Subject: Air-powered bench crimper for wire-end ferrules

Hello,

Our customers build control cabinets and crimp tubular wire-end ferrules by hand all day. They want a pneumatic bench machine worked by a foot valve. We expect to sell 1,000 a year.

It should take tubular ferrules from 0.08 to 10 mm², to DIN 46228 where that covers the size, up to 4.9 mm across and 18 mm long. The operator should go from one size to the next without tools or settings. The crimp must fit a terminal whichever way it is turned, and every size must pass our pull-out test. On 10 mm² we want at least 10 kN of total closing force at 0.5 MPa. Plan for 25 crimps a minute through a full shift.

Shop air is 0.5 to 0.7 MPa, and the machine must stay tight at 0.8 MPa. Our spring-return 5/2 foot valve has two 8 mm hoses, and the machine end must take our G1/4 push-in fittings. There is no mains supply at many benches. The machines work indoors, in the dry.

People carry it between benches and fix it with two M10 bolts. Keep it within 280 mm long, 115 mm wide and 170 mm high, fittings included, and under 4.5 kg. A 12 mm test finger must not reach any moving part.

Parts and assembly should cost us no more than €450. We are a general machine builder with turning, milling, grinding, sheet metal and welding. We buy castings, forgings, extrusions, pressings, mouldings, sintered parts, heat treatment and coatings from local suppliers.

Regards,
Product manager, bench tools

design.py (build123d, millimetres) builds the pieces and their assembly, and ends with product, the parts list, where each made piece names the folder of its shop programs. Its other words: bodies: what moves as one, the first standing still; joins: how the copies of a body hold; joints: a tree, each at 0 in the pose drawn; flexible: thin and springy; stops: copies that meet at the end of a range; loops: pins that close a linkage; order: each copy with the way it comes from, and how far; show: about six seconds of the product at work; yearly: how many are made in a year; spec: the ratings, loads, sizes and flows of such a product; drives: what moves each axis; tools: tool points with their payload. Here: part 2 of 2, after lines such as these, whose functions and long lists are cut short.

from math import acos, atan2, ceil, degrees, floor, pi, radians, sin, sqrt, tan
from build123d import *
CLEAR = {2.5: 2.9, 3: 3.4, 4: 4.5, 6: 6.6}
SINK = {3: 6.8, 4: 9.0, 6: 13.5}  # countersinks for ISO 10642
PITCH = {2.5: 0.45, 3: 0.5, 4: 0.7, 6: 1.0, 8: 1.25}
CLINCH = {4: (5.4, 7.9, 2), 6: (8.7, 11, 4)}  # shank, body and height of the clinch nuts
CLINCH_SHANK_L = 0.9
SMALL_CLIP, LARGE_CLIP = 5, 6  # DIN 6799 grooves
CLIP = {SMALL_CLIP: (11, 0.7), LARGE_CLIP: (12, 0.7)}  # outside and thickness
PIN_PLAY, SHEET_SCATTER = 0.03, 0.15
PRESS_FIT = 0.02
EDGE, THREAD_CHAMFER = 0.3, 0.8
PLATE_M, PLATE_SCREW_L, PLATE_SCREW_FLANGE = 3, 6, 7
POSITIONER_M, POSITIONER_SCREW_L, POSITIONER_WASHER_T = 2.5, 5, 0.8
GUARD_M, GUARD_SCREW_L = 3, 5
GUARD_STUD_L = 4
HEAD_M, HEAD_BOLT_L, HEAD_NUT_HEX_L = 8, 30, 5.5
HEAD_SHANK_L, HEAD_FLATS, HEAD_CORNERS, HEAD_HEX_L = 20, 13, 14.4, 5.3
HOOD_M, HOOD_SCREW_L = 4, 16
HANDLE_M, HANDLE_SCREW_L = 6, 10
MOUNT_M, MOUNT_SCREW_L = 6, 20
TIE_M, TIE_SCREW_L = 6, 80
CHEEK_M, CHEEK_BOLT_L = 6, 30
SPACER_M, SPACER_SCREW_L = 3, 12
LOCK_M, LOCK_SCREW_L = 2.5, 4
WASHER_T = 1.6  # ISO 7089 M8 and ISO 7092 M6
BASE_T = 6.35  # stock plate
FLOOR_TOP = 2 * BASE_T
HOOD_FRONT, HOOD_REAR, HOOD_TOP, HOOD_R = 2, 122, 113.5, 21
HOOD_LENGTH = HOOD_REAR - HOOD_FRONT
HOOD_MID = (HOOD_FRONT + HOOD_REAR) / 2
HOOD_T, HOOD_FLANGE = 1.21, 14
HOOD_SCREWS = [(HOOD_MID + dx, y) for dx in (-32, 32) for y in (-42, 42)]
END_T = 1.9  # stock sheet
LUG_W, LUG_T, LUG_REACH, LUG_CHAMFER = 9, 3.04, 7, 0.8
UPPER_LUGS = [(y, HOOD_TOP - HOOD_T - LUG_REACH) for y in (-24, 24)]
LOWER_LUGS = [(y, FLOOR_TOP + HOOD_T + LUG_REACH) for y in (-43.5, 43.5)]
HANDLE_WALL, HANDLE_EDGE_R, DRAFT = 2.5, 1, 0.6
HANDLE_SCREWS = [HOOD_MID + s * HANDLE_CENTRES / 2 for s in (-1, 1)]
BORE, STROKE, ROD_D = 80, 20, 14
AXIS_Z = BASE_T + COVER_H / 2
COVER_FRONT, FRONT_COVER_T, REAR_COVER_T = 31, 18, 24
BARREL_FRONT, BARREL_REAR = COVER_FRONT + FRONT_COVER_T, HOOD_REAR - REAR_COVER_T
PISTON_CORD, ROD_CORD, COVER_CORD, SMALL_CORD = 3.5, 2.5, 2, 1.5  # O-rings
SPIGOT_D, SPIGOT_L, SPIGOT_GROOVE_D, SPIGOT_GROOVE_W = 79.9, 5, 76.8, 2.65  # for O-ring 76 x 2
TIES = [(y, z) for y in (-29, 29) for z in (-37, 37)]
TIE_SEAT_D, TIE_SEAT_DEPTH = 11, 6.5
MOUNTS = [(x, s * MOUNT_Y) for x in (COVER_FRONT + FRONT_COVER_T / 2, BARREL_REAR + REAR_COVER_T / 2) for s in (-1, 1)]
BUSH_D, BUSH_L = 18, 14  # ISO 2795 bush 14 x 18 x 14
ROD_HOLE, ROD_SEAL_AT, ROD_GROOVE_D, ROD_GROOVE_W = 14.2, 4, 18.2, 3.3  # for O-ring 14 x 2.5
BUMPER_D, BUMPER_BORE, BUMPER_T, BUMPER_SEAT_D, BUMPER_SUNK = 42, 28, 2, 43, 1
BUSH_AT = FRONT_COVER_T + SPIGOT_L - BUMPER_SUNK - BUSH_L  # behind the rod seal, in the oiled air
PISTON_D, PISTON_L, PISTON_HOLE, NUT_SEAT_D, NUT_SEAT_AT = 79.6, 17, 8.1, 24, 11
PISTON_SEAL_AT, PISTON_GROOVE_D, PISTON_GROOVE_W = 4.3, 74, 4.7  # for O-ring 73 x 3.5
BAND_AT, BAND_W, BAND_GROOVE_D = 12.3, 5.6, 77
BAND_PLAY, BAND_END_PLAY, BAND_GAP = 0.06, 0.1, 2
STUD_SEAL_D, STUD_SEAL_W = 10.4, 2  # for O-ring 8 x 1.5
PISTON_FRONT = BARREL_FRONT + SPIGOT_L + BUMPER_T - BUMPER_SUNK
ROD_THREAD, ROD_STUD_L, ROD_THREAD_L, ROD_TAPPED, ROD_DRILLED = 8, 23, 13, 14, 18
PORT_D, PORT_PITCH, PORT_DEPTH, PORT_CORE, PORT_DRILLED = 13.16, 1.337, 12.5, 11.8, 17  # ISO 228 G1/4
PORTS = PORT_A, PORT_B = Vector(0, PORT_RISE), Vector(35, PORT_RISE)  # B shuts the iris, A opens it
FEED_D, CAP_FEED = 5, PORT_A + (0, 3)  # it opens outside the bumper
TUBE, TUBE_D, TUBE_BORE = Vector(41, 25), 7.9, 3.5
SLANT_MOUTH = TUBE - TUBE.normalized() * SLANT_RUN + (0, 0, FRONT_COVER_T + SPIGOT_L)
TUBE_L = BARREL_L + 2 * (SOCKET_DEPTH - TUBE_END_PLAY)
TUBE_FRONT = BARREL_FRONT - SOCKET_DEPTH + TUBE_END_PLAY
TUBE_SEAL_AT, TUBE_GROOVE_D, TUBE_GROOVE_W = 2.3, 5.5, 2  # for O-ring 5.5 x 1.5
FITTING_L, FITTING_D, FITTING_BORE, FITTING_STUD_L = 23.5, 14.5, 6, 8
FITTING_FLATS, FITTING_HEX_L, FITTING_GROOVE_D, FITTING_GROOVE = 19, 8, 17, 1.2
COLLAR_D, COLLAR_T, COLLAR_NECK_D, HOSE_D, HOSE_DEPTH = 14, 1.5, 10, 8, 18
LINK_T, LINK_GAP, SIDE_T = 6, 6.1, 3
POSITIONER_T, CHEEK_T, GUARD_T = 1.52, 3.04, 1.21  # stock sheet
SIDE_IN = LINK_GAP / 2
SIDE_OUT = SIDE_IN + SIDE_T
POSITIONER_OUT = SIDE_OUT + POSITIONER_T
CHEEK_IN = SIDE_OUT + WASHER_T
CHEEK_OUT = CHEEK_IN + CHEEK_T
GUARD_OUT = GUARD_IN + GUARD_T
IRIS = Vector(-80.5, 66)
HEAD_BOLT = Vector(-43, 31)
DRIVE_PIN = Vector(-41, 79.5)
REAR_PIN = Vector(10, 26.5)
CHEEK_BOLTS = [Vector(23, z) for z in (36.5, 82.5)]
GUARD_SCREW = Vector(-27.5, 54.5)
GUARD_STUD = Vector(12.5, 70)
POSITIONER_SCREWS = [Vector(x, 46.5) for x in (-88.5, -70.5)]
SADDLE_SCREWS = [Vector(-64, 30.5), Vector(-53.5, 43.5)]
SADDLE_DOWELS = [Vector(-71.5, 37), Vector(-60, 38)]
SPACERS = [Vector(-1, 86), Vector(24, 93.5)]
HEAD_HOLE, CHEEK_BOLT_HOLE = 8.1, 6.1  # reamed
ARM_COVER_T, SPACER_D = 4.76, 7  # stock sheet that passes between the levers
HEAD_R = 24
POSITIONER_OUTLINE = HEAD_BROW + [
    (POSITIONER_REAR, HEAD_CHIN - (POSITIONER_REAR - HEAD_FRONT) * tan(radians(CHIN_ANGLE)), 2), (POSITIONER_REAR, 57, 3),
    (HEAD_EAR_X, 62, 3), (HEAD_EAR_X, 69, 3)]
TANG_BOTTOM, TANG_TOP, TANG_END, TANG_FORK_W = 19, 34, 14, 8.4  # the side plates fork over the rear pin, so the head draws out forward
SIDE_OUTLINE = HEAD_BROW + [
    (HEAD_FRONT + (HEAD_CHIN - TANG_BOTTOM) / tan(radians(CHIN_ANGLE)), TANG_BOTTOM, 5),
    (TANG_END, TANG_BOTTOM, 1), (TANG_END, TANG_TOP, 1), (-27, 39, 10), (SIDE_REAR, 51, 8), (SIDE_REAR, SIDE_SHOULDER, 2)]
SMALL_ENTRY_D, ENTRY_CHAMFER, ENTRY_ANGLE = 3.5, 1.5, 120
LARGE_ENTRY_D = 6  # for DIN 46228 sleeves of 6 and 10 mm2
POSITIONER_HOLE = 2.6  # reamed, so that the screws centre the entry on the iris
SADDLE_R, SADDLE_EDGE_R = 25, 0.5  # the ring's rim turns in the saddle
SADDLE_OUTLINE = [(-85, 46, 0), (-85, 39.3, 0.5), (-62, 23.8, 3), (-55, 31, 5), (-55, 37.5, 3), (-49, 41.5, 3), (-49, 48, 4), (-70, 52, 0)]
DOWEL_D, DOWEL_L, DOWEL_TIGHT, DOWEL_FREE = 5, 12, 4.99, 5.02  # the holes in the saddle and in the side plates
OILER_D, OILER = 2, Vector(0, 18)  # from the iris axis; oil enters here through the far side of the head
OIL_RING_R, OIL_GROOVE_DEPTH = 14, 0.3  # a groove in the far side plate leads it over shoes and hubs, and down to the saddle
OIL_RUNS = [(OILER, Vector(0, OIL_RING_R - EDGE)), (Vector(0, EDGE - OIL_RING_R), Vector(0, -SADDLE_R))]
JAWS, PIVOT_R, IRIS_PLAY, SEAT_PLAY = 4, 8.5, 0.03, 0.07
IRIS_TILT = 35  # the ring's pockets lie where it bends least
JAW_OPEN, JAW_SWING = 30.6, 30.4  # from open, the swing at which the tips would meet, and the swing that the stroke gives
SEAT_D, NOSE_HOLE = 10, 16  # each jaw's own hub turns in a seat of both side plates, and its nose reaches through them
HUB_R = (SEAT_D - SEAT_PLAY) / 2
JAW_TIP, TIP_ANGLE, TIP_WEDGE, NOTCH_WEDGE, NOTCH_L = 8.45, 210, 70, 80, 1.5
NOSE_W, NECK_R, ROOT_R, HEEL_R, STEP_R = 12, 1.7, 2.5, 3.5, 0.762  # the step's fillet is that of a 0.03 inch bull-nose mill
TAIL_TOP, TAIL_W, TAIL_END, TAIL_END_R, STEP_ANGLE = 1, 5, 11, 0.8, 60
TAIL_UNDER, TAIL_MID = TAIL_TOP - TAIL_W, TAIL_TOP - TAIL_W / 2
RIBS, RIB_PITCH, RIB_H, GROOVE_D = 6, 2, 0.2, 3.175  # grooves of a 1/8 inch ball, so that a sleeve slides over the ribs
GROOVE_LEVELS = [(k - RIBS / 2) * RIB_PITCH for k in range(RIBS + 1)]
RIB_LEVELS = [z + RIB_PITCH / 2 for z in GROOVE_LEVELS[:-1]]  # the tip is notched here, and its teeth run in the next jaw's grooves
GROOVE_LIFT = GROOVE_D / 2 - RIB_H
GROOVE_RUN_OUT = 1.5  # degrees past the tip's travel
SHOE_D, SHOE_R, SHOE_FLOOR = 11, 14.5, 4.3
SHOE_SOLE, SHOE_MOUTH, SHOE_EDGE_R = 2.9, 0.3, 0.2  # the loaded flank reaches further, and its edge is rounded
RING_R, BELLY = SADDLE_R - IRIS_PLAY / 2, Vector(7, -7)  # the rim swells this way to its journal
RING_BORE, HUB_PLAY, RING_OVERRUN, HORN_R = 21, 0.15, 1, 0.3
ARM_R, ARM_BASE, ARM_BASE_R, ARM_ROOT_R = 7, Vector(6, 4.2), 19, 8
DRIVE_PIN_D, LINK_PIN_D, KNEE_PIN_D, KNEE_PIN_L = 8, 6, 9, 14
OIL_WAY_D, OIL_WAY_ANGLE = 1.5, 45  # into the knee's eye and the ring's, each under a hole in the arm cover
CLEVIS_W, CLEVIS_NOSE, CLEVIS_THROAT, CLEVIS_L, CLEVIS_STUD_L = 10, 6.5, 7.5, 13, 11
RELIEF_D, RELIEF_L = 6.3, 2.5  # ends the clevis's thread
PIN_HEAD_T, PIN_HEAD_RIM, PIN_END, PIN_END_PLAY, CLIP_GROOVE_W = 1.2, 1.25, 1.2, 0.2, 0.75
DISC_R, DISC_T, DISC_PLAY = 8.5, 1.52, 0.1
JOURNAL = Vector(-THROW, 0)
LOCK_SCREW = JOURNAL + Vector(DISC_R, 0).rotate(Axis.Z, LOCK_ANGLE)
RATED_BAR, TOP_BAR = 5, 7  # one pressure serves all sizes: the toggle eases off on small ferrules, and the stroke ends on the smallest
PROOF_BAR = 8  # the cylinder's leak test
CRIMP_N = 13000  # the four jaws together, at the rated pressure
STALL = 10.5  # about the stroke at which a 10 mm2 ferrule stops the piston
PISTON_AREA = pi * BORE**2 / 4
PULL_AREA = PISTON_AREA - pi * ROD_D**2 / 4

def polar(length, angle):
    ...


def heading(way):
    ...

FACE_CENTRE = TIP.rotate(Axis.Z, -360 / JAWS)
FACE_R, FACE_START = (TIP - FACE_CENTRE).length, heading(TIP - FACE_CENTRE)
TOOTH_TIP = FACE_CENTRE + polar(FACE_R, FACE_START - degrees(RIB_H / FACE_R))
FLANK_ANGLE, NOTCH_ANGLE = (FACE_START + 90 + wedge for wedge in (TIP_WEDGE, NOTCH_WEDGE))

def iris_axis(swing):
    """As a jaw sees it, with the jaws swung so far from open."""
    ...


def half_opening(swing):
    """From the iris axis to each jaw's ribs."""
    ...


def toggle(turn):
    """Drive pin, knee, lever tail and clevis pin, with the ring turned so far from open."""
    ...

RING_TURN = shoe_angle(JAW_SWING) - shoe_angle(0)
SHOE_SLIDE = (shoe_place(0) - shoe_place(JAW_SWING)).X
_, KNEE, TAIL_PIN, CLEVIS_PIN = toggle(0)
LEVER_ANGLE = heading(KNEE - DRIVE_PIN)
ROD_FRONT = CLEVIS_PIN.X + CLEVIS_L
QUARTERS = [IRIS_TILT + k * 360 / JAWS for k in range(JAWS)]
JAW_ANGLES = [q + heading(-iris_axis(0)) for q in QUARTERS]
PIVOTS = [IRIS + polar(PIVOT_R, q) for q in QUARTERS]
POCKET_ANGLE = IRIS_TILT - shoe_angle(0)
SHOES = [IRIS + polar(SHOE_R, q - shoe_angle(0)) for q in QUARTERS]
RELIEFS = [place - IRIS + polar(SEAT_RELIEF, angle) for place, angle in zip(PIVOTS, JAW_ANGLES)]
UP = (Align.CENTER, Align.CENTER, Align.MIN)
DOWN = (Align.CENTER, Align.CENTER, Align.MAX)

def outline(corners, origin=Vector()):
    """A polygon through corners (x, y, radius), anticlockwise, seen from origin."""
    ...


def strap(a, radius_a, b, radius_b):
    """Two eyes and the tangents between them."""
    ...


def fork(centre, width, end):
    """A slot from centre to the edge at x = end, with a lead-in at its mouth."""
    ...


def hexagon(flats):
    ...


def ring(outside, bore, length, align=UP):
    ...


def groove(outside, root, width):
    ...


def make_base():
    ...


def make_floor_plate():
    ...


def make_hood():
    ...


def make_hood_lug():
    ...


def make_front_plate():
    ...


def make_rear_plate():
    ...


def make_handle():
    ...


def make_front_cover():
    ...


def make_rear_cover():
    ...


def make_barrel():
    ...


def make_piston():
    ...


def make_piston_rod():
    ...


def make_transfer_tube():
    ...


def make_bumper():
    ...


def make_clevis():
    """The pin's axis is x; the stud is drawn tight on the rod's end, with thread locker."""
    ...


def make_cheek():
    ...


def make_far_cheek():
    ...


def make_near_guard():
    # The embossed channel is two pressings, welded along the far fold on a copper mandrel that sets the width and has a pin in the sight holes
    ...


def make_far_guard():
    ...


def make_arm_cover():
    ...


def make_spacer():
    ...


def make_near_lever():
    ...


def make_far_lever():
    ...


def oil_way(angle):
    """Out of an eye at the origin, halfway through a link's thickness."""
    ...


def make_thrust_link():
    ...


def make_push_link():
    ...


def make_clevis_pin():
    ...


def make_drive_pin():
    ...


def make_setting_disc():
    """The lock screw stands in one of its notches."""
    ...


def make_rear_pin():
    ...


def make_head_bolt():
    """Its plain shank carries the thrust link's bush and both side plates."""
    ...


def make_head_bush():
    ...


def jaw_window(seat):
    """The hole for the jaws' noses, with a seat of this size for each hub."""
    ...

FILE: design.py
def side_plate(inner_face):
    with BuildPart(mode=Mode.PRIVATE) as part:
        extrude(outline(SIDE_OUTLINE, IRIS), SIDE_T)
        extrude(fork(REAR_PIN - IRIS, TANG_FORK_W, TANG_END - IRIS.X), SIDE_T, mode=Mode.SUBTRACT)
        extrude(jaw_window(SEAT_D), SIDE_T, mode=Mode.SUBTRACT)
        with Locations(*[Pos(place) * inner_face for place in RELIEFS]):
            Cone(0, SEAT_D / 2, SEAT_D / 2, align=DOWN, mode=Mode.SUBTRACT)
        for d, places in ((HEAD_HOLE, [HEAD_BOLT]), (POSITIONER_M, POSITIONER_SCREWS), (DOWEL_FREE, SADDLE_DOWELS)):
            with Locations(*[place - IRIS for place in places]):
                Hole(d / 2)
    return part.part


def oil_grooves():
    """In the face z = 0: one round the iris, one from the oil hole to it, and one on to the saddle."""
    lift = Vector(0, 0, GROOVE_D / 2 - OIL_GROOVE_DEPTH)
    with BuildPart(mode=Mode.PRIVATE) as part:
        with Locations(lift):
            Torus(OIL_RING_R, GROOVE_D / 2)
    grooves = [part.part]
    for start, end in OIL_RUNS:
        with BuildPart(mode=Mode.PRIVATE) as part:
            with BuildSketch(Plane(lift + (start + end) / 2, x_dir=end - start)):
                SlotCenterToCenter((end - start).length, GROOVE_D)
                split(bisect_by=Plane.ZX)
            revolve(axis=Axis(lift + start, end - start))
        grooves.append(part.part)
    return grooves


def make_far_side_plate():
    with BuildPart() as part:
        add(side_plate(Pos(0, 0, SIDE_T)))
        with Locations(*[place - IRIS for place in SADDLE_SCREWS]):
            Hole(SPACER_M / 2)
        with Locations(OILER):
            Hole(OILER_D / 2)
        for way in oil_grooves():
            with Locations((0, 0, SIDE_T)):
                add(way, mode=Mode.SUBTRACT)
    return part.part


def make_near_side_plate():
    with BuildPart() as part:
        add(side_plate(Rot(180, 0, 0)))
        with Locations(*[place - IRIS + (0, 0, SIDE_T) for place in SADDLE_SCREWS]):
            CounterSinkHole(CLEAR[SPACER_M] / 2, SINK[SPACER_M] / 2, counter_sink_angle=90)
    return part.part


def saddle_outline(seat_r):
    with BuildSketch(mode=Mode.PRIVATE) as shape:
        add(outline(SADDLE_OUTLINE, IRIS))
        Circle(seat_r, mode=Mode.SUBTRACT)
        fillet(shape.vertices().sort_by_distance((0, 0))[:2], SADDLE_EDGE_R)
    return shape.sketch


def make_saddle():
    """The ring's bearing: it takes the drive pin's pull into both side plates, and spaces them."""
    with BuildPart() as part:
        extrude(saddle_outline(SADDLE_R), LINK_GAP)
        for d, places in ((DOWEL_TIGHT, SADDLE_DOWELS), (CLEAR[SPACER_M], SADDLE_SCREWS)):
            with Locations(*[place - IRIS for place in places]):
                Hole(d / 2)
    return part.part


def ring_outline(journal_r):
    with BuildSketch(mode=Mode.PRIVATE) as shape:
        add(strap(Vector(), HEAD_R, BELLY, HEAD_R))
        Circle(journal_r, mode=Mode.INTERSECT)
        add(strap(ARM_BASE, ARM_BASE_R, DRIVE_PIN - IRIS, ARM_R))
        fillet([shape.vertices().sort_by_distance((HEAD_R / 2, y))[0] for y in (-HEAD_R / 2, HEAD_R)], ARM_ROOT_R)
    return shape.sketch


def ring_window(stock=0):
    """It clears the jaws' hubs as the ring turns, and has a pocket for each shoe; the stock lies in the pockets."""
    with BuildSketch(mode=Mode.PRIVATE) as shape:
        Circle(RING_BORE / 2)
        with BuildLine(mode=Mode.PRIVATE):
            path = CenterArc((0, 0), PIVOT_R, IRIS_TILT, RING_TURN + RING_OVERRUN)
        with PolarLocations(0, JAWS):
            SlotArc(path, SEAT_D + 2 * HUB_PLAY)
        with PolarLocations(SHOE_R, JAWS, POCKET_ANGLE):
            Circle(SHOE_D / 2 - stock)
        fillet(shape.vertices().sort_by_distance((0, 0))[:2 * JAWS], HORN_R + stock / 2)
    return shape.sketch


def make_drive_ring():
    with BuildPart() as part:
        extrude(ring_outline(RING_R), LINK_T)
        extrude(ring_window(), LINK_T, mode=Mode.SUBTRACT)
        with Locations(DRIVE_PIN - IRIS):
            Hole(DRIVE_PIN_D / 2)
            add(oil_way(OIL_WAY_ANGLE), mode=Mode.SUBTRACT)
    return part.part


def jaw_outline(stock=0):
    """The face runs on into the tail's loaded flank, so that side has no notch; the stock lies on the tail's flanks."""
    under, top = TAIL_UNDER - stock, TAIL_TOP + stock
    heel = Vector(FACE_CENTRE.X + sqrt(FACE_R**2 - (FACE_CENTRE.Y - under) ** 2), under)
    with BuildSketch(mode=Mode.PRIVATE) as shape:
        Circle(HUB_R)
        split(bisect_by=Plane.ZX.offset(under))
        with BuildLine():
            RadiusArc(TOOTH_TIP, heel, -FACE_R)
            FilletPolyline(heel, (TAIL_END, under), (TAIL_END, top), (0, top), radius=TAIL_END_R)
            Polyline((0, top), TOOTH_TIP + polar(JAW_TIP, FLANK_ANGLE), TOOTH_TIP)
        make_face()
        for corner, radius in (((HUB_R, top), ROOT_R), ((-HUB_R, 0), NECK_R), (heel, HEEL_R)):
            fillet(shape.vertices().sort_by_distance(corner)[0], radius)
    return shape.sketch


def make_jaw():
    """About its pivot, symmetric about z = 0; the ribbed face looks toward -y."""
    sweep_angle = JAW_OPEN + GROOVE_RUN_OUT
    run_out = FACE_CENTRE + polar(FACE_R + GROOVE_LIFT, FACE_START + sweep_angle)
    with BuildPart(mode=Mode.PRIVATE) as face_groove:
        across = Plane(run_out, x_dir=run_out - FACE_CENTRE, z_dir=polar(1, FACE_START + sweep_angle + 90))
        with BuildSketch(across):
            Circle(GROOVE_D / 2)
        revolve(axis=Axis(FACE_CENTRE, (0, 0, -1)), revolution_arc=sweep_angle + GROOVE_RUN_OUT)
        with Locations(across):
            Sphere(GROOVE_D / 2, arc_size1=0, align=None)
    with BuildPart() as part:
        extrude(jaw_outline(), NOSE_W / 2, both=True)
        with BuildSketch(Plane.XZ.rotated((0, 0, -STEP_ANGLE))):  # the tail is stepped down to lie between the side plates
            with Locations((HUB_R, 0)), GridLocations(0, LINK_T + NOSE_W, 1, 2):
                RectangleRounded(TAIL_END, NOSE_W, STEP_R, align=(Align.MIN, Align.CENTER))
        revolve(axis=Axis.Z, revolution_arc=2 * STEP_ANGLE, mode=Mode.SUBTRACT)
        with Locations(*[(0, 0, z) for z in GROOVE_LEVELS]):
            add(face_groove.part, mode=Mode.SUBTRACT)
        with Locations(*[Plane(TOOTH_TIP + polar(GROOVE_LIFT, NOTCH_ANGLE + 90) + (0, 0, z), z_dir=polar(1, NOTCH_ANGLE)) for z in RIB_LEVELS]):
            Cylinder(GROOVE_D / 2, 2 * NOTCH_L, mode=Mode.SUBTRACT)
    return part.part


def make_shoe():
    """Its slot opens toward -x and takes a jaw's tail, which bears on the lower flank."""
    flank = (TAIL_W + IRIS_PLAY) / 2
    slot = [(-SHOE_D, -SHOE_D, 0), (-SHOE_SOLE, -SHOE_D, 0), (-SHOE_SOLE, -flank, SHOE_EDGE_R), (SHOE_FLOOR, -flank, TAIL_END_R),
            (SHOE_FLOOR, flank, TAIL_END_R), (-SHOE_MOUTH, flank, SHOE_EDGE_R), (-SHOE_MOUTH, SHOE_D, 0), (-SHOE_D, SHOE_D, 0)]
    with BuildPart() as part:
        Cylinder((SHOE_D - IRIS_PLAY) / 2, LINK_T, align=UP)
        extrude(outline(slot), LINK_T, mode=Mode.SUBTRACT)
    return part.part


def positioner(entry, outer_face, inner_face):
    with BuildPart(mode=Mode.PRIVATE) as part:
        extrude(outline(POSITIONER_OUTLINE, IRIS), POSITIONER_T)
        with Locations(outer_face):
            CounterSinkHole(entry / 2, entry / 2 + ENTRY_CHAMFER, counter_sink_angle=ENTRY_ANGLE)
        with Locations(inner_face):  # it leads the crimp's corners back out
            CounterSinkHole(entry / 2, entry / 2 + EDGE, counter_sink_angle=90)
        with Locations(*[place - IRIS for place in POSITIONER_SCREWS]):
            Hole(POSITIONER_HOLE / 2)
    return part.part


def make_small_positioner():
    return positioner(SMALL_ENTRY_D, Pos(0, 0, POSITIONER_T), Rot(180, 0, 0))


def make_large_positioner():
    with BuildPart() as part:
        add(positioner(LARGE_ENTRY_D, Rot(180, 0, 0), Pos(0, 0, POSITIONER_T)))
        with Locations(SADDLE_SCREWS[0] - IRIS, OILER):  # for a saddle screw's tip, and for oil
            Hole(CLEAR[POSITIONER_M] / 2)
    return part.part


# ---- Bought parts
def shank(d, length):
    with BuildPart(mode=Mode.PRIVATE) as part:
        Cylinder(d / 2, length, align=DOWN)
        chamfer(part.edges().sort_by(Axis.Z)[0], min(d / 10, 0.6))
    return part.part


def cap_screw(d, length):
    """ISO 4762."""
    head, key = {2.5: (4.5, 2), 3: (5.5, 2.5), 6: (10, 5)}[d]
    with BuildPart() as part:
        Cylinder(head / 2, d, align=UP)
        chamfer(part.edges().sort_by(Axis.Z)[-1], d / 10)
        add(shank(d, length))
        extrude(Plane.XY.offset(d) * hexagon(key), -0.55 * d, mode=Mode.SUBTRACT)
    return part.part


def countersunk_screw(d, length):
    """ISO 10642."""
    with BuildPart() as part:
        Cone(d / 2, 1.12 * d, 0.62 * d, align=DOWN)
        add(shank(d, length))
        extrude(hexagon({3: 2, 4: 2.5, 6: 4}[d]), -0.44 * d, mode=Mode.SUBTRACT)
    return part.part


def pan_screw(d, length, flange=0, truss=False):
    """Cross recessed: a pan head, a washer head if it has a flange, or a JIS B1111 truss head."""
    head, height = ({3: (6.9, 1.9)} if truss else {2.5: (5, 2.1), 3: (5.5, 2.4)})[d]
    with BuildPart() as part:
        Cylinder(head / 2, height, align=UP)
        fillet(part.edges().sort_by(Axis.Z)[-1], (0.9 if truss else 0.6) * height)
        if flange:
            Cylinder(flange / 2, 0.7, align=UP)
        add(shank(d, length))
        for plane in (Plane.XZ, Plane.YZ):
            with BuildSketch(plane):
                Polygon((-d / 6, 0.3 * height), (d / 6, 0.3 * height), (0.52 * d, height), (-0.52 * d, height), align=None)
            extrude(amount=d / 9, both=True, mode=Mode.SUBTRACT)
    return part.part


def locknut(d, low=False):
    """With a nylon insert: ISO 7040, or DIN 985 if low."""
    flats, hex_h, height = ({8: (13, HEAD_NUT_HEX_L, 8)} if low else {6: (10, 5.2, 7), 8: (13, 6.8, 9.2)})[d]
    with BuildPart() as part:
        Cylinder(0.58 * flats, hex_h, align=UP)
        chamfer(part.edges().filter_by(GeomType.CIRCLE), 0.07 * flats)
        extrude(hexagon(flats), hex_h, mode=Mode.INTERSECT)
        Cylinder(0.48 * flats, height, align=UP)
        fillet(part.edges().sort_by(Axis.Z)[-1], 0.09 * flats)
        with Locations((0, 0, height)):
            CounterBoreHole(d / 2, 0.6 * d, 0.5)
    return part.part


def washer(d):
    """DIN 9021 for M2.5, ISO 7092 for M6, ISO 7089 for M8."""
    return ring(*{2.5: (8, 2.7, POSITIONER_WASHER_T), 6: (11, 6.4, WASHER_T), 8: (16, 8.4, WASHER_T)}[d])


def clinch_nut(d):
    shank_d, body, height = CLINCH[d]
    with BuildPart() as part:
        Cylinder(body / 2, height, align=UP)
        Cylinder(shank_d / 2, CLINCH_SHANK_L, align=DOWN)
        Hole(d / 2)
    return part.part


def rod_bush():
    """ISO 2795."""
    with BuildPart() as part:
        Cylinder(BUSH_D / 2 + PRESS_FIT, BUSH_L, align=UP)
        Hole(ROD_D / 2)
        chamfer(part.edges().filter_by(GeomType.CIRCLE), EDGE)
    return part.part


def roller(d, length):
    """DIN 5402, or an ISO 8734 dowel."""
    with BuildPart() as part:
        Cylinder(d / 2, length, align=UP)
        chamfer(part.edges().filter_by(GeomType.CIRCLE), EDGE)
    return part.part


def e_clip(size):
    """DIN 6799, open toward +x."""
    outside, thickness = CLIP[size]
    with BuildPart() as part:
        with BuildSketch():
            Circle(outside / 2)
            Circle(size / 2, mode=Mode.SUBTRACT)
            Rectangle(outside, 0.85 * size, align=(Align.MIN, Align.CENTER), mode=Mode.SUBTRACT)
        extrude(amount=thickness)
    return part.part


def o_ring(bore, cord):
    # Stretched onto its seat, but with the cord left round where it is squeezed
    with BuildPart() as part:
        Torus((bore + cord) / 2, cord / 2)
    return part.part


def guide_band():
    """Cut from strip, so its ends leave a gap."""
    with BuildPart() as part:
        add(groove(BORE - BAND_PLAY, BAND_GROOVE_D, BAND_W - BAND_END_PLAY))
        with Locations((0, BORE / 2)):
            Box(BAND_GAP, BAND_W, BAND_W, mode=Mode.SUBTRACT)
    return part.part


def air_fitting():
    """Straight push-in fitting, G1/4 with a face seal; it seats on z = 0."""
    with BuildPart() as part:
        extrude(hexagon(FITTING_FLATS), FITTING_HEX_L)
        Cylinder(FITTING_D / 2, FITTING_L - 2 * COLLAR_T, align=UP)
        Cylinder(COLLAR_NECK_D / 2, FITTING_L, align=UP)
        Cylinder(PORT_D / 2, FITTING_STUD_L, align=DOWN)
        add(ring(FITTING_GROOVE_D, PORT_D, FITTING_GROOVE), mode=Mode.SUBTRACT)
        with Locations((0, 0, FITTING_L)):
            Cylinder(COLLAR_D / 2, COLLAR_T, align=DOWN)  # release collar
            CounterBoreHole(FITTING_BORE / 2, HOSE_D / 2, HOSE_DEPTH)
    return part.part


# ---- Placing
def near(place=Vector(), y=0, angle=0):
    """At a place of the side view, y from the middle toward the viewer, with z pointing that way."""
    return Location((place.X, -y, place.Y), (90, 0, angle))


def far(place, y, angle=0):
    """The same on the other side, with z pointing away."""
    return Location((place.X, y, place.Y), (-90, 0, angle))


def on_lever(place):
    """Where a place of the levers lies in the side view."""
    return DRIVE_PIN + place.rotate(Axis.Z, LEVER_ANGLE)


def rearward(x, y=0, z=AXIS_Z, angle=0):
    """With z pointing to the rear and y up."""
    return Location((x, y, z), (90, 90, angle))


def beside_rod(x, place):
    """The same, at a place that counts from the rod's axis."""
    return rearward(x, place.X, AXIS_Z + place.Y)


def forward(x, y, z):
    return Location((x, y, z), (0, -90, 0))


def downward(x, y, z):
    return Location((x, y, z), (180, 0, 0))


if __name__ == "__main__":
    lug, bumper = make_hood_lug(), make_bumper()
    jaw, shoe, spacer = make_jaw(), make_shoe(), make_spacer()
    plate_screw, guard_screw = pan_screw(PLATE_M, PLATE_SCREW_L, PLATE_SCREW_FLANGE), pan_screw(GUARD_M, GUARD_SCREW_L, truss=True)
    positioner_screw = pan_screw(POSITIONER_M, POSITIONER_SCREW_L)
    assembly = Compound(children=[
        Location() * make_base(),  # Base-1
        Location((0, 0, BASE_T)) * make_floor_plate(),  # Floor plate-1
        Location() * make_hood(),  # Hood-1
        *[rearward(x, y, z, 180) * lug for x in (HOOD_FRONT, HOOD_REAR - LUG_T) for y, z in UPPER_LUGS],  # Hood lug
        *[rearward(x, y, z) * lug for x in (HOOD_FRONT, HOOD_REAR - LUG_T) for y, z in LOWER_LUGS],  # Hood lug
        rearward(HOOD_FRONT - END_T, z=0) * make_front_plate(),  # Front plate-1
        rearward(HOOD_REAR, z=0) * make_rear_plate(),  # Rear plate-1
        Location((HOOD_MID, 0, HOOD_TOP)) * make_handle(),  # Handle-1
        *[forward(HOOD_FRONT - END_T, y, z) * plate_screw for y, z in UPPER_LUGS + LOWER_LUGS],  # Plate screw
        *[rearward(HOOD_REAR + END_T, y, z) * plate_screw for y, z in UPPER_LUGS + LOWER_LUGS],  # Plate screw
        *[Location((x, y, FLOOR_TOP + HOOD_T)) * clinch_nut(HOOD_M) for x, y in HOOD_SCREWS],  # Hood nut
        *[downward(x, y, 0) * countersunk_screw(HOOD_M, HOOD_SCREW_L) for x, y in HOOD_SCREWS],  # Hood screw
        *[downward(x, 0, HOOD_TOP - HOOD_T) * clinch_nut(HANDLE_M) for x in HANDLE_SCREWS],  # Handle nut
        *[Location((x, 0, HOOD_TOP + HANDLE_WALL)) * washer(HANDLE_M) for x in HANDLE_SCREWS],  # Handle washer
        *[Location((x, 0, HOOD_TOP + HANDLE_WALL + WASHER_T)) * cap_screw(HANDLE_M, HANDLE_SCREW_L) for x in HANDLE_SCREWS],  # Handle screw
        *[downward(x, y, 0) * countersunk_screw(MOUNT_M, MOUNT_SCREW_L) for x, y in MOUNTS],  # Mounting screw

        rearward(COVER_FRONT) * make_front_cover(),  # Front cover-1
        rearward(BARREL_FRONT) * make_barrel(),  # Barrel-1
        rearward(BARREL_REAR) * make_rear_cover(),  # Rear cover-1
        rearward(PISTON_FRONT) * make_piston(),  # Piston-1
        rearward(ROD_FRONT) * make_piston_rod(),  # Piston rod-1
        beside_rod(TUBE_FRONT, TUBE) * make_transfer_tube(),  # Transfer tube-1
        rearward(BARREL_FRONT + SPIGOT_L - BUMPER_SUNK) * bumper,  # Bumper-1
        rearward(PISTON_FRONT + PISTON_L + STROKE) * bumper,  # Bumper-2
        rearward(COVER_FRONT + BUSH_AT) * rod_bush(),  # Rod bush-1
        rearward(COVER_FRONT + ROD_SEAL_AT) * o_ring(ROD_D, ROD_CORD),  # Rod seal-1
        *[rearward(x) * o_ring(SPIGOT_GROOVE_D, COVER_CORD) for x in (BARREL_FRONT + SPIGOT_L / 2, BARREL_REAR - SPIGOT_L / 2)],  # Cover seal
        rearward(PISTON_FRONT + PISTON_SEAL_AT) * o_ring(PISTON_GROOVE_D, PISTON_CORD),  # Piston seal-1
        rearward(PISTON_FRONT + STUD_SEAL_W / 2) * o_ring(ROD_THREAD, SMALL_CORD),  # Stud seal-1
        *[beside_rod(TUBE_FRONT + x, TUBE) * o_ring(TUBE_GROOVE_D, SMALL_CORD) for x in (TUBE_SEAL_AT, TUBE_L - TUBE_SEAL_AT)],  # Tube seal
        rearward(PISTON_FRONT + BAND_AT) * guide_band(),  # Guide band-1
        rearward(PISTON_FRONT + NUT_SEAT_AT) * washer(ROD_THREAD),  # Piston washer-1
        rearward(PISTON_FRONT + NUT_SEAT_AT + WASHER_T) * locknut(ROD_THREAD),  # Piston nut-1
        *[rearward(HOOD_REAR - TIE_SEAT_DEPTH, y, AXIS_Z + z) * cap_screw(TIE_M, TIE_SCREW_L) for y, z in TIES],  # Tie screw
        *[beside_rod(HOOD_REAR, port) * air_fitting() for port in PORTS],  # Air fitting
        *[beside_rod(HOOD_REAR + FITTING_GROOVE / 2, port) * o_ring(PORT_D, SMALL_CORD) for port in PORTS],  # Fitting seal

        near(y=CHEEK_IN) * make_cheek(),  # Cheek-1
        near(y=-CHEEK_OUT) * make_far_cheek(),  # Far cheek-1

        *[far(place, CHEEK_OUT) * cap_screw(CHEEK_M, CHEEK_BOLT_L) for place in CHEEK_BOLTS],  # Cheek bolt
        *[near(place, CHEEK_OUT, 30) * locknut(CHEEK_M) for place in CHEEK_BOLTS],  # Cheek nut
        near(y=-ARM_COVER_T / 2) * make_arm_cover(),  # Arm cover-1
        *[near(place, -CHEEK_IN) * spacer for place in SPACERS],  # Spacer
        *[far(place, CHEEK_OUT) * countersunk_screw(SPACER_M, SPACER_SCREW_L) for place in SPACERS],  # Spacer screw
        near() * make_near_guard(),  # Near guard-1
        near() * make_far_guard(),  # Far guard-1
        *[side(GUARD_SCREW, GUARD_OUT) * guard_screw for side in (near, far)],  # Guard screw
        *[side(GUARD_STUD, CHEEK_OUT) * cap_screw(GUARD_M, GUARD_STUD_L) for side in (near, far)],  # Guard stud
        rearward(CLEVIS_PIN.X) * make_clevis(),  # Clevis-1
        near(CLEVIS_PIN, CLEVIS_W / 2) * make_clevis_pin(),  # Clevis pin-1
        far(CLEVIS_PIN, CLEVIS_W / 2 + PIN_END_PLAY, 90) * e_clip(SMALL_CLIP),  # Clevis clip-1
        near(TAIL_PIN, -LINK_T / 2, heading(CLEVIS_PIN - TAIL_PIN)) * make_push_link(),  # Push link-1
        near(DRIVE_PIN, SIDE_IN, LEVER_ANGLE) * make_near_lever(),  # Near lever-1
        near(DRIVE_PIN, -SIDE_OUT, LEVER_ANGLE) * make_far_lever(),  # Far lever-1
        near(KNEE, -KNEE_PIN_L / 2) * roller(KNEE_PIN_D, KNEE_PIN_L),  # Knee dowel-1
        near(TAIL_PIN, -LINK_T) * roller(LINK_PIN_D, 2 * LINK_T),  # Lever dowel-1
        near(HEAD_BOLT, -LINK_T / 2, heading(KNEE - HEAD_BOLT)) * make_thrust_link(),  # Thrust link-1
        near(on_lever(JOURNAL), SIDE_OUT, LEVER_ANGLE) * make_drive_pin(),  # Drive pin-1
        near(on_lever(JOURNAL), -SIDE_OUT - DISC_T, LEVER_ANGLE) * make_setting_disc(),  # Setting disc-1
        far(on_lever(JOURNAL), SIDE_OUT + DISC_T + PIN_END_PLAY, 90) * e_clip(SMALL_CLIP),  # Drive clip-1
        far(on_lever(LOCK_SCREW), SIDE_OUT + DISC_T) * cap_screw(LOCK_M, LOCK_SCREW_L),  # Lock screw-1
        near(REAR_PIN, CHEEK_OUT) * make_rear_pin(),  # Rear pin-1
        far(REAR_PIN, CHEEK_OUT + 2 * SHEET_SCATTER + PIN_END_PLAY) * e_clip(LARGE_CLIP),  # Pin clip-1
        near(HEAD_BOLT, -SIDE_IN) * make_head_bush(),  # Head bush-1
        *[side(HEAD_BOLT, SIDE_OUT) * washer(HEAD_M) for side in (near, far)],  # Head washer
        far(HEAD_BOLT, CHEEK_OUT) * make_head_bolt(),  # Head bolt-1
        near(HEAD_BOLT, CHEEK_OUT, 30) * locknut(HEAD_M, low=True),  # Head nut-1

        near(IRIS, SIDE_IN) * make_near_side_plate(),  # Near side plate-1
        near(IRIS, -SIDE_OUT) * make_far_side_plate(),  # Far side plate-1
        near(IRIS, -LINK_T / 2) * make_drive_ring(),  # Drive ring-1
        *[far(place, 0, -angle) * jaw for place, angle in zip(PIVOTS, JAW_ANGLES)],  # Jaw
        *[far(place, -LINK_T / 2, -angle) * shoe for place, angle in zip(SHOES, JAW_ANGLES)],  # Shoe
        near(IRIS, -SIDE_IN) * make_saddle(),  # Saddle-1
        *[near(place, -DOWEL_L / 2) * roller(DOWEL_D, DOWEL_L) for place in SADDLE_DOWELS],  # Saddle dowel
        *[near(place, SIDE_OUT) * countersunk_screw(SPACER_M, SPACER_SCREW_L) for place in SADDLE_SCREWS],  # Saddle screw
        near(IRIS, SIDE_OUT) * make_small_positioner(),  # Small positioner-1
        near(IRIS, -POSITIONER_OUT) * make_large_positioner(),  # Large positioner-1
        *[side(place, POSITIONER_OUT) * washer(POSITIONER_M) for side in (near, far) for place in POSITIONER_SCREWS],  # Positioner washer
        *[side(place, POSITIONER_OUT + POSITIONER_WASHER_T) * positioner_screw for side in (near, far) for place in POSITIONER_SCREWS],  # Positioner screw
    ])


# ---- Product
FRONT, REAR, NEAR, FAR, ABOVE, BELOW = [-1, 0, 0], [1, 0, 0], [0, -1, 0], [0, 1, 0], [0, 0, 1], [0, 0, -1]
BLACK, RED, BLACKENED, SATIN_NICKEL = "#232226 paint", "#d41c30 paint", "blackened steel", "#a39686 nickel"
NUMBERS = range(1, JAWS + 1)


def xyz(place):
    return [place.X, 0, place.Y]


def air_point(x, place):
    return list(beside_rod(x, place).position)


def copies(name, *numbers):
    return [f"{name}-{n}" for n in numbers]


def thread(d, start, end, male=False, at=(0, 0)):
    return {"male": male, "d": d, "pitch": PITCH.get(d, PORT_PITCH), "from": [*at, start], "to": [*at, end]}


def made(name, material, finish, **more):
    return {name: {"folder": name.lower().replace(" ", "_"), "material": material, "finish": finish, **more}}


def cross_screw(kind, d, length, finish):
    return {"bought": f"{kind} M{d}x{length}, cross recess", "material": "steel", "finish": finish, "threads": [thread(d, 0, -length, male=True)]}


def span(*travels):
    return [floor(min(0, *travels) * 10) / 10, ceil(max(0, *travels) * 10) / 10]


def hinge(name, on, moves, place, *travels, axis=NEAR):
    return {"name": name, "type": "hinge", "on": on, "moves": moves, "at": xyz(place), "axis": axis, "range": span(*travels)}


def put(what, way, travel):
    return {"put": [what] if isinstance(what, str) else what, "from": way, "travel": travel}


POSES = [toggle(RING_TURN * k / 10) for k in range(1, 11)]
SHUT_PIN, SHUT_KNEE, _, _ = POSES[-1]

product = {
    "name": "Pneumatic ferrule crimper",
    "yearly": 1000,
    "pieces": {
        **made("Base", "mild steel S235", BLACK),
        **made("Floor plate", "aluminium 6061-T6", BLACK),
        **made("Hood", "steel DC01", RED),
        **made("Hood lug", "mild steel S235", RED),
        **made("Front plate", "aluminium 5052-H32", BLACK),
        **made("Rear plate", "aluminium 5052-H32", BLACK),
        **made("Handle", "PA6-GF30", "#2c2b2e plastic"),
        **made("Front cover", "aluminium 6061-T6", "aluminium"),
        **made("Rear cover", "aluminium 6061-T6", "aluminium",
               threads=[thread(PORT_D, REAR_COVER_T, REAR_COVER_T - PORT_DEPTH, at=(port.X, port.Y)) for port in PORTS]),
        **made("Barrel", "aluminium 6061-T6", "aluminium"),
        **made("Piston", "aluminium 6061-T6", "aluminium"),
        **made("Piston rod", "steel C45", "chrome", threads=[thread(ROD_THREAD, 0, ROD_TAPPED)]),
        **made("Transfer tube", "brass C360", "brass"),
        **made("Bumper", "rubber NBR", "black rubber"),
        **made("Clevis", "alloy steel 42CrMo4", BLACKENED, threads=[thread(ROD_THREAD, CLEVIS_L + RELIEF_L, CLEVIS_L + CLEVIS_STUD_L, male=True)]),
        **made("Cheek", "steel C45", BLACKENED),
        **made("Far cheek", "steel C45", BLACKENED),
        **made("Arm cover", "steel C45", BLACKENED),
        **made("Near guard", "steel DC01", "chrome"),
        **made("Far guard", "steel DC01", "chrome"),
        **made("Near lever", "alloy steel 42CrMo4", SATIN_NICKEL),
        **made("Far lever", "alloy steel 42CrMo4", SATIN_NICKEL),
        **made("Thrust link", "alloy steel 42CrMo4", BLACKENED),
        **made("Push link", "alloy steel 42CrMo4", BLACKENED),
        **made("Clevis pin", "alloy steel 42CrMo4", BLACKENED),
        **made("Drive pin", "alloy steel 42CrMo4", BLACKENED),
        **made("Setting disc", "spring steel", BLACKENED),
        **made("Rear pin", "alloy steel 42CrMo4", BLACKENED),
        **made("Head bolt", "alloy steel 42CrMo4", BLACKENED, threads=[thread(HEAD_M, -HEAD_SHANK_L, -HEAD_BOLT_L, male=True)]),
        **made("Head bush", "bearing steel 100Cr6", BLACKENED),
        **made("Near side plate", "alloy steel 42CrMo4", BLACKENED),
        **made("Far side plate", "alloy steel 42CrMo4", BLACKENED),
        **made("Spacer", "free-cutting steel 11SMnPb30", BLACKENED),
        **made("Saddle", "alloy steel 42CrMo4", BLACKENED),
        **made("Drive ring", "alloy steel 42CrMo4", BLACKENED),
        **made("Jaw", "nitriding steel 31CrMoV9", BLACKENED),
        **made("Shoe", "bearing steel 100Cr6", "steel"),
        **made("Small positioner", "steel DC01", SATIN_NICKEL),
        **made("Large positioner", "steel DC01", SATIN_NICKEL),
        "Plate screw": cross_screw("washer head screw", PLATE_M, PLATE_SCREW_L, "chrome"),
        "Guard screw": cross_screw("truss head screw JIS B1111", GUARD_M, GUARD_SCREW_L, "chrome"),
        "Guard stud": {"bought": f"ISO4762 M{GUARD_M}x{GUARD_STUD_L}", "finish": BLACKENED},
        "Positioner screw": {"bought": f"ISO7045 M{POSITIONER_M}x{POSITIONER_SCREW_L}", "finish": "chrome"},
        "Positioner washer": {"bought": f"large washer DIN 9021 M{POSITIONER_M}", "material": "steel", "finish": "chrome"},
        "Lock screw": {"bought": f"ISO4762 M{LOCK_M}x{LOCK_SCREW_L}", "finish": BLACKENED},
        "Hood nut": {"bought": f"CLINCH M{HOOD_M}"},
        "Handle nut": {"bought": f"CLINCH M{HANDLE_M}"},
        "Hood screw": {"bought": f"ISO10642 M{HOOD_M}x{HOOD_SCREW_L}"},
        "Handle screw": {"bought": f"ISO4762 M{HANDLE_M}x{HANDLE_SCREW_L}", "finish": BLACKENED},
        "Handle washer": {"bought": f"small washer ISO 7092 M{HANDLE_M}", "material": "steel", "finish": BLACKENED},
        "Mounting screw": {"bought": f"ISO10642 M{MOUNT_M}x{MOUNT_SCREW_L}"},
        "Tie screw": {"bought": f"ISO4762 M{TIE_M}x{TIE_SCREW_L}"},
        "Piston washer": {"bought": f"ISO7089 M{ROD_THREAD}"},
        "Piston nut": {"bought": f"ISO7040 M{ROD_THREAD}"},
        "Rod bush": {"bought": "sintered bronze bush ISO 2795 14x18x14", "material": "sintered bronze", "finish": "bronze"},
        "Guide band": {"bought": "PTFE guide band 80x77x5.5", "material": "PTFE", "finish": "dark grey plastic", "flexible": True},
        "Rod seal": {"bought": "ORING 14x2.5", "material": "rubber NBR"},
        "Cover seal": {"bought": "ORING 76x2", "material": "rubber NBR"},
        "Piston seal": {"bought": "ORING 73x3.5", "material": "rubber NBR"},
        "Stud seal": {"bought": "ORING 8x1.5", "material": "rubber NBR"},
        "Tube seal": {"bought": "ORING 5.5x1.5", "material": "rubber NBR"},
        "Fitting seal": {"bought": "ORING 13x1.5", "material": "rubber NBR"},
        "Air fitting": {"bought": "straight push-in fitting G1/4 for 8 mm tube, 10 bar", "material": "brass", "finish": "nickel", "grams": 22,
                        "threads": [thread(PORT_D, 0, -FITTING_STUD_L, male=True)]},
        "Cheek bolt": {"bought": f"ISO4762 M{CHEEK_M}x{CHEEK_BOLT_L}", "finish": BLACKENED},
        "Cheek nut": {"bought": f"ISO7040 M{CHEEK_M}"},
        "Head nut": {"bought": f"nylon-insert nut DIN 985 M{HEAD_M}", "material": "steel", "finish": "zinc steel",
                     "threads": [thread(HEAD_M, 0, HEAD_NUT_HEX_L)]},
        "Head washer": {"bought": f"ISO7089 M{HEAD_M}", "finish": BLACKENED},
        "Clevis clip": {"bought": f"DIN6799 {SMALL_CLIP}"},
        "Drive clip": {"bought": f"DIN6799 {SMALL_CLIP}"},
        "Pin clip": {"bought": f"DIN6799 {LARGE_CLIP}"},
        "Lever dowel": {"bought": "hardened cylindrical roller DIN 5402 6x12", "material": "bearing steel 100Cr6", "finish": "steel"},
        "Knee dowel": {"bought": "hardened cylindrical roller DIN 5402 9x14", "material": "bearing steel 100Cr6", "finish": "steel"},
        "Saddle dowel": {"bought": f"hardened dowel pin ISO 8734 {DOWEL_D}x{DOWEL_L}", "material": "bearing steel 100Cr6", "finish": "steel"},
        "Saddle screw": {"bought": f"ISO10642 M{SPACER_M}x{SPACER_SCREW_L}", "finish": BLACKENED},
        "Spacer screw": {"bought": f"ISO10642 M{SPACER_M}x{SPACER_SCREW_L}", "finish": BLACKENED},
    },
    "bodies": {
        "frame": ["Base-1"],
        "piston": ["Piston-1", "Piston rod-1", "Piston seal-1", "Stud seal-1", "Guide band-1", "Piston washer-1", "Piston nut-1",
                   "Clevis-1", "Clevis pin-1", "Clevis clip-1"],
        "push link": ["Push link-1"],
        "lever": ["Near lever-1", "Far lever-1", "Knee dowel-1", "Lever dowel-1", "Drive pin-1", "Setting disc-1", "Drive clip-1", "Lock screw-1"],
        "thrust link": ["Thrust link-1"],
        "ring": ["Drive ring-1"],
        **{f"jaw {n}": [f"Jaw-{n}"] for n in NUMBERS},
        **{f"shoe {n}": [f"Shoe-{n}"] for n in NUMBERS},
    },
    "joins": [  # the welds are TIG
        *[[lug, "Hood-1", "weld"] for lug in copies("Hood lug", *range(1, 9))],
        *[[nut, "Hood-1", "press"] for nut in copies("Hood nut", 1, 2, 3, 4) + copies("Handle nut", 1, 2)],
        ["Near guard-1", "Far guard-1", "weld"],
        ["Rod bush-1", "Front cover-1", "press"],
        *[[dowel, "Saddle-1", "press"] for dowel in copies("Saddle dowel", 1, 2)],
        ["Bumper-1", "Front cover-1", "glue"],
        ["Bumper-2", "Rear cover-1", "glue"],
        *[[pin, lever, "press"] for pin in ("Knee dowel-1", "Lever dowel-1") for lever in ("Near lever-1", "Far lever-1")],
    ],
    "joints": [
        {"name": "stroke", "type": "slide", "on": "frame", "moves": "piston", "at": [PISTON_FRONT, 0, AXIS_Z], "axis": REAR, "range": [0, STROKE]},
        hinge("push link", "piston", "push link", CLEVIS_PIN, *[heading(clevis - tail) - heading(CLEVIS_PIN - TAIL_PIN) for _, _, tail, clevis in POSES]),
        hinge("ring", "frame", "ring", IRIS, RING_TURN, axis=FAR),
        hinge("lever", "ring", "lever", DRIVE_PIN, heading(SHUT_KNEE - SHUT_PIN) - LEVER_ANGLE + RING_TURN),
        hinge("thrust link", "frame", "thrust link", HEAD_BOLT, *[heading(knee - HEAD_BOLT) - heading(KNEE - HEAD_BOLT) for _, knee, _, _ in POSES]),
        *[hinge(f"jaw {n}", "frame", f"jaw {n}", place, JAW_SWING, axis=FAR) for n, place in zip(NUMBERS, PIVOTS)],
        *[{"name": f"shoe {n}", "type": "slide", "on": f"jaw {n}", "moves": f"shoe {n}", "at": xyz(place), "axis": xyz(polar(-1, angle)), "range": span(SHOE_SLIDE)}
          for n, place, angle in zip(NUMBERS, SHOES, JAW_ANGLES)],
    ],
    "loops": [
        {"between": ["push link", "lever"], "at": xyz(TAIL_PIN), "axis": NEAR},
        {"between": ["thrust link", "lever"], "at": xyz(KNEE), "axis": NEAR},
        *[{"between": ["ring", f"shoe {n}"], "at": xyz(place), "axis": NEAR} for n, place in zip(NUMBERS, SHOES)],
    ],
    "stops": [
        {"joint": "stroke", "at": 0, "between": ["Piston-1", "Bumper-1"]},
        {"joint": "stroke", "at": STROKE, "between": ["Piston-1", "Bumper-2"]},
    ],
    # Supply: air at 5 to 7 bar from a 5/2 foot valve that stands apart; its two hoses end at the fittings. Nothing is electric.
    # Air fitting-1 (A), rear cover, cap side: opens the iris. Air fitting-2 (B), transfer tube, front cover, rod side: shuts it.
    "drives": [{"joint": "stroke", "by": ["Barrel-1", "Piston-1"], "rated": round(PULL_AREA * RATED_BAR / 10),
                "peak": round(PULL_AREA * TOP_BAR / 10), "speed": 100, "brake": False}],  # valve and hoses set the speed; this is an estimate
    "tools": [{"on": "Jaw-1", "at": xyz(IRIS + polar(half_opening(0), JAW_ANGLES[0] + heading(FACE_CENTRE - iris_axis(0)))), "payload_kg": 0.1}],
    "order": [
        {"group": "piston", "steps": [
            {"put": ["Piston rod-1"]},
            put("Stud seal-1", REAR, 30),
            put("Piston-1", REAR, 30),
            put("Piston washer-1", REAR, 20),
            put("Piston nut-1", REAR, 20),  # 10 N m
            put("Piston seal-1", FRONT, 60),
            put("Guide band-1", REAR, 20)]},  # the split band is wrapped into its groove
        {"group": "rear cover", "steps": [
            {"put": ["Rear cover-1"]},
            put("Bumper-2", FRONT, 10),
            put("Cover seal-2", FRONT, 10)]},
        {"group": "transfer tube", "steps": [
            {"put": ["Transfer tube-1"]},
            put("Tube seal-1", FRONT, 10),
            put("Tube seal-2", REAR, 10)]},
        {"group": "cylinder", "steps": [
            {"put": ["Front cover-1"]},
            put("Rod seal-1", REAR, 25),  # it is folded to enter its groove
            put("Rod bush-1", REAR, 20),
            put("Bumper-1", REAR, 10),
            put("Cover seal-1", REAR, 10),
            put("@piston", REAR, 40),
            put("Barrel-1", REAR, 60),
            put("@transfer tube", REAR, 60),
            put("@rear cover", REAR, 20),
            put(copies("Tie screw", 1, 2, 3, 4), REAR, 95),
            put(copies("Fitting seal", 1, 2), REAR, 10),  # each comes on its fitting
            put("Air fitting-1", REAR, 15),
            put("Air fitting-2", REAR, 15),
            put("Clevis-1", FRONT, 30)]},
        {"group": "toggle", "steps": [
            {"put": ["Far lever-1"]},
            put(["Knee dowel-1", "Lever dowel-1"], NEAR, 15),
            put(["Thrust link-1", "Push link-1"], NEAR, 15),
            put("Near lever-1", NEAR, 15),  # pressed down to a gauge, which leaves the links their play
            put("Head bush-1", NEAR, 15)]},
        {"group": "jaws", "steps": [
            {"put": ["Jaw-1"]},
            *[put(f"Jaw-{n}", xyz(polar(1, angle)), 15) for n, angle in zip(NUMBERS[1:], QUARTERS[1:])]]},
        {"group": "saddle", "steps": [
            {"put": ["Saddle-1"]},
            put(copies("Saddle dowel", 1, 2), NEAR, 15)]},
        {"group": "head", "steps": [
            {"put": ["Far side plate-1"]},
            put("@jaws", NEAR, 15),
            put("Drive ring-1", NEAR, 15),
            put(copies("Shoe", *NUMBERS), NEAR, 15),
            put("@saddle", NEAR, 15),
            put("Near side plate-1", NEAR, 15),
            put(copies("Saddle screw", 1, 2), NEAR, 15)]},
        {"group": "guard", "steps": [
            {"put": ["Far guard-1"]},
            put("Near guard-1", NEAR, 15)]},
        {"group": "hood", "steps": [
            {"put": ["Hood-1"]},
            put(copies("Hood lug", 1, 2, 5, 6), FRONT, 10),
            put(copies("Hood lug", 3, 4, 7, 8), REAR, 10),
            {"put": copies("Hood nut", 1, 2, 3, 4), "path": [[0, 0, 20], [HOOD_LENGTH, 0, 0]]},
            put(copies("Handle nut", 1, 2), BELOW, 10),
            put("Handle-1", ABOVE, 10),
            put(copies("Handle washer", 1, 2), ABOVE, 45),
            put(copies("Handle screw", 1, 2), ABOVE, 45)]},
        {"put": ["Base-1"]},
        put("Floor plate-1", ABOVE, 20),
        put("@cylinder", ABOVE, 20),
        put(copies("Mounting screw", 1, 2, 3, 4), BELOW, 30),
        put("@toggle", FRONT, 30),
        put("Clevis pin-1", NEAR, 20),
        put("Clevis clip-1", ABOVE, 12),
        put("Cheek-1", NEAR, 45),
        put("Far cheek-1", FAR, 45),
        put(copies("Cheek bolt", 1, 2), FAR, 40),
        put(copies("Cheek nut", 1, 2), NEAR, 15),
        put("Arm cover-1", ABOVE, 25),
        put(copies("Spacer", 1, 2), ABOVE, 25),
        put(copies("Spacer screw", 1, 2), FAR, 15),
        put("Rear pin-1", NEAR, 30),
        put("Pin clip-1", FRONT, 15),
        put("Guard stud-1", NEAR, 10),
        put("Guard stud-2", FAR, 10),
        put("@hood", REAR, 150),
        put(copies("Hood screw", 1, 2, 3, 4), BELOW, 20),
        put("Front plate-1", FRONT, 65),
        put(copies("Plate screw", 1, 2, 3, 4), FRONT, 12),
        put("Rear plate-1", REAR, 30),
        put(copies("Plate screw", 5, 6, 7, 8), REAR, 12),
        put("@head", FRONT, 90),
        put(copies("Head washer", 1, 2), FRONT, 25),
        put("Head bolt-1", FAR, 35),
        put("Head nut-1", NEAR, 15),  # 15 N m
        put("Drive pin-1", NEAR, 20),
        put("Setting disc-1", FAR, 10),
        put("Drive clip-1", ABOVE, 15),
        put("Lock screw-1", FAR, 10),
        put("@guard", FRONT, 130),
        put("Guard screw-1", NEAR, 10),
        put("Guard screw-2", FAR, 10),
        put("Small positioner-1", FRONT, 60),
        put(copies("Positioner washer", 1, 2), NEAR, 10),
        put(copies("Positioner screw", 1, 2), NEAR, 10),
        put("Large positioner-1", FRONT, 60),
        put(copies("Positioner washer", 3, 4), FAR, 10),
        put(copies("Positioner screw", 3, 4), FAR, 10),
    ],
    # A 10 mm2 ferrule stalls the piston early; the smallest takes the whole stroke.
    "show": [{"move": {"stroke": travel}, "seconds": seconds} for travel, seconds in ((STROKE, 1.2), (0, 1), (STALL, 0.8), (0, 0.8), (STROKE, 1.2), (0, 1))],
    "spec": {
        "size": [250, 100, 150],
        "grams": 3900,
        "mates": [["Rear cover-1", "G1/4 port", air_point(HOOD_REAR, port), REAR] for port in PORTS]
        + [[fitting, "push-in 8"] for fitting in copies("Air fitting", 1, 2)],
        "work": [{"drive": "stroke", "by": "fluid", "out": "jaw 1", "travel": JAW_SWING - 0.1,
                  "newtons": round(CRIMP_N * (half_opening(0) - half_opening(JAW_SWING)) / radians(JAW_SWING)), "rated": round(PULL_AREA * RATED_BAR / 10)}],
        "loads": [{"in": "Barrel-1", "bar": PROOF_BAR}, {"joint": "stroke", "newtons": round(PISTON_AREA * TOP_BAR / 10)}],
        "flows": [{"of": "air", "bar": TOP_BAR, "in": air_point(HOOD_REAR + FITTING_L - 2, port), "out": air_point(x, outlet), "bore": TUBE_BORE}
                  for port, x, outlet in ((PORT_A, BARREL_REAR - SPIGOT_L + 1, CAP_FEED), (PORT_B, PISTON_FRONT - (BUMPER_T - BUMPER_SUNK), SLANT_MOUTH))],
    },
}
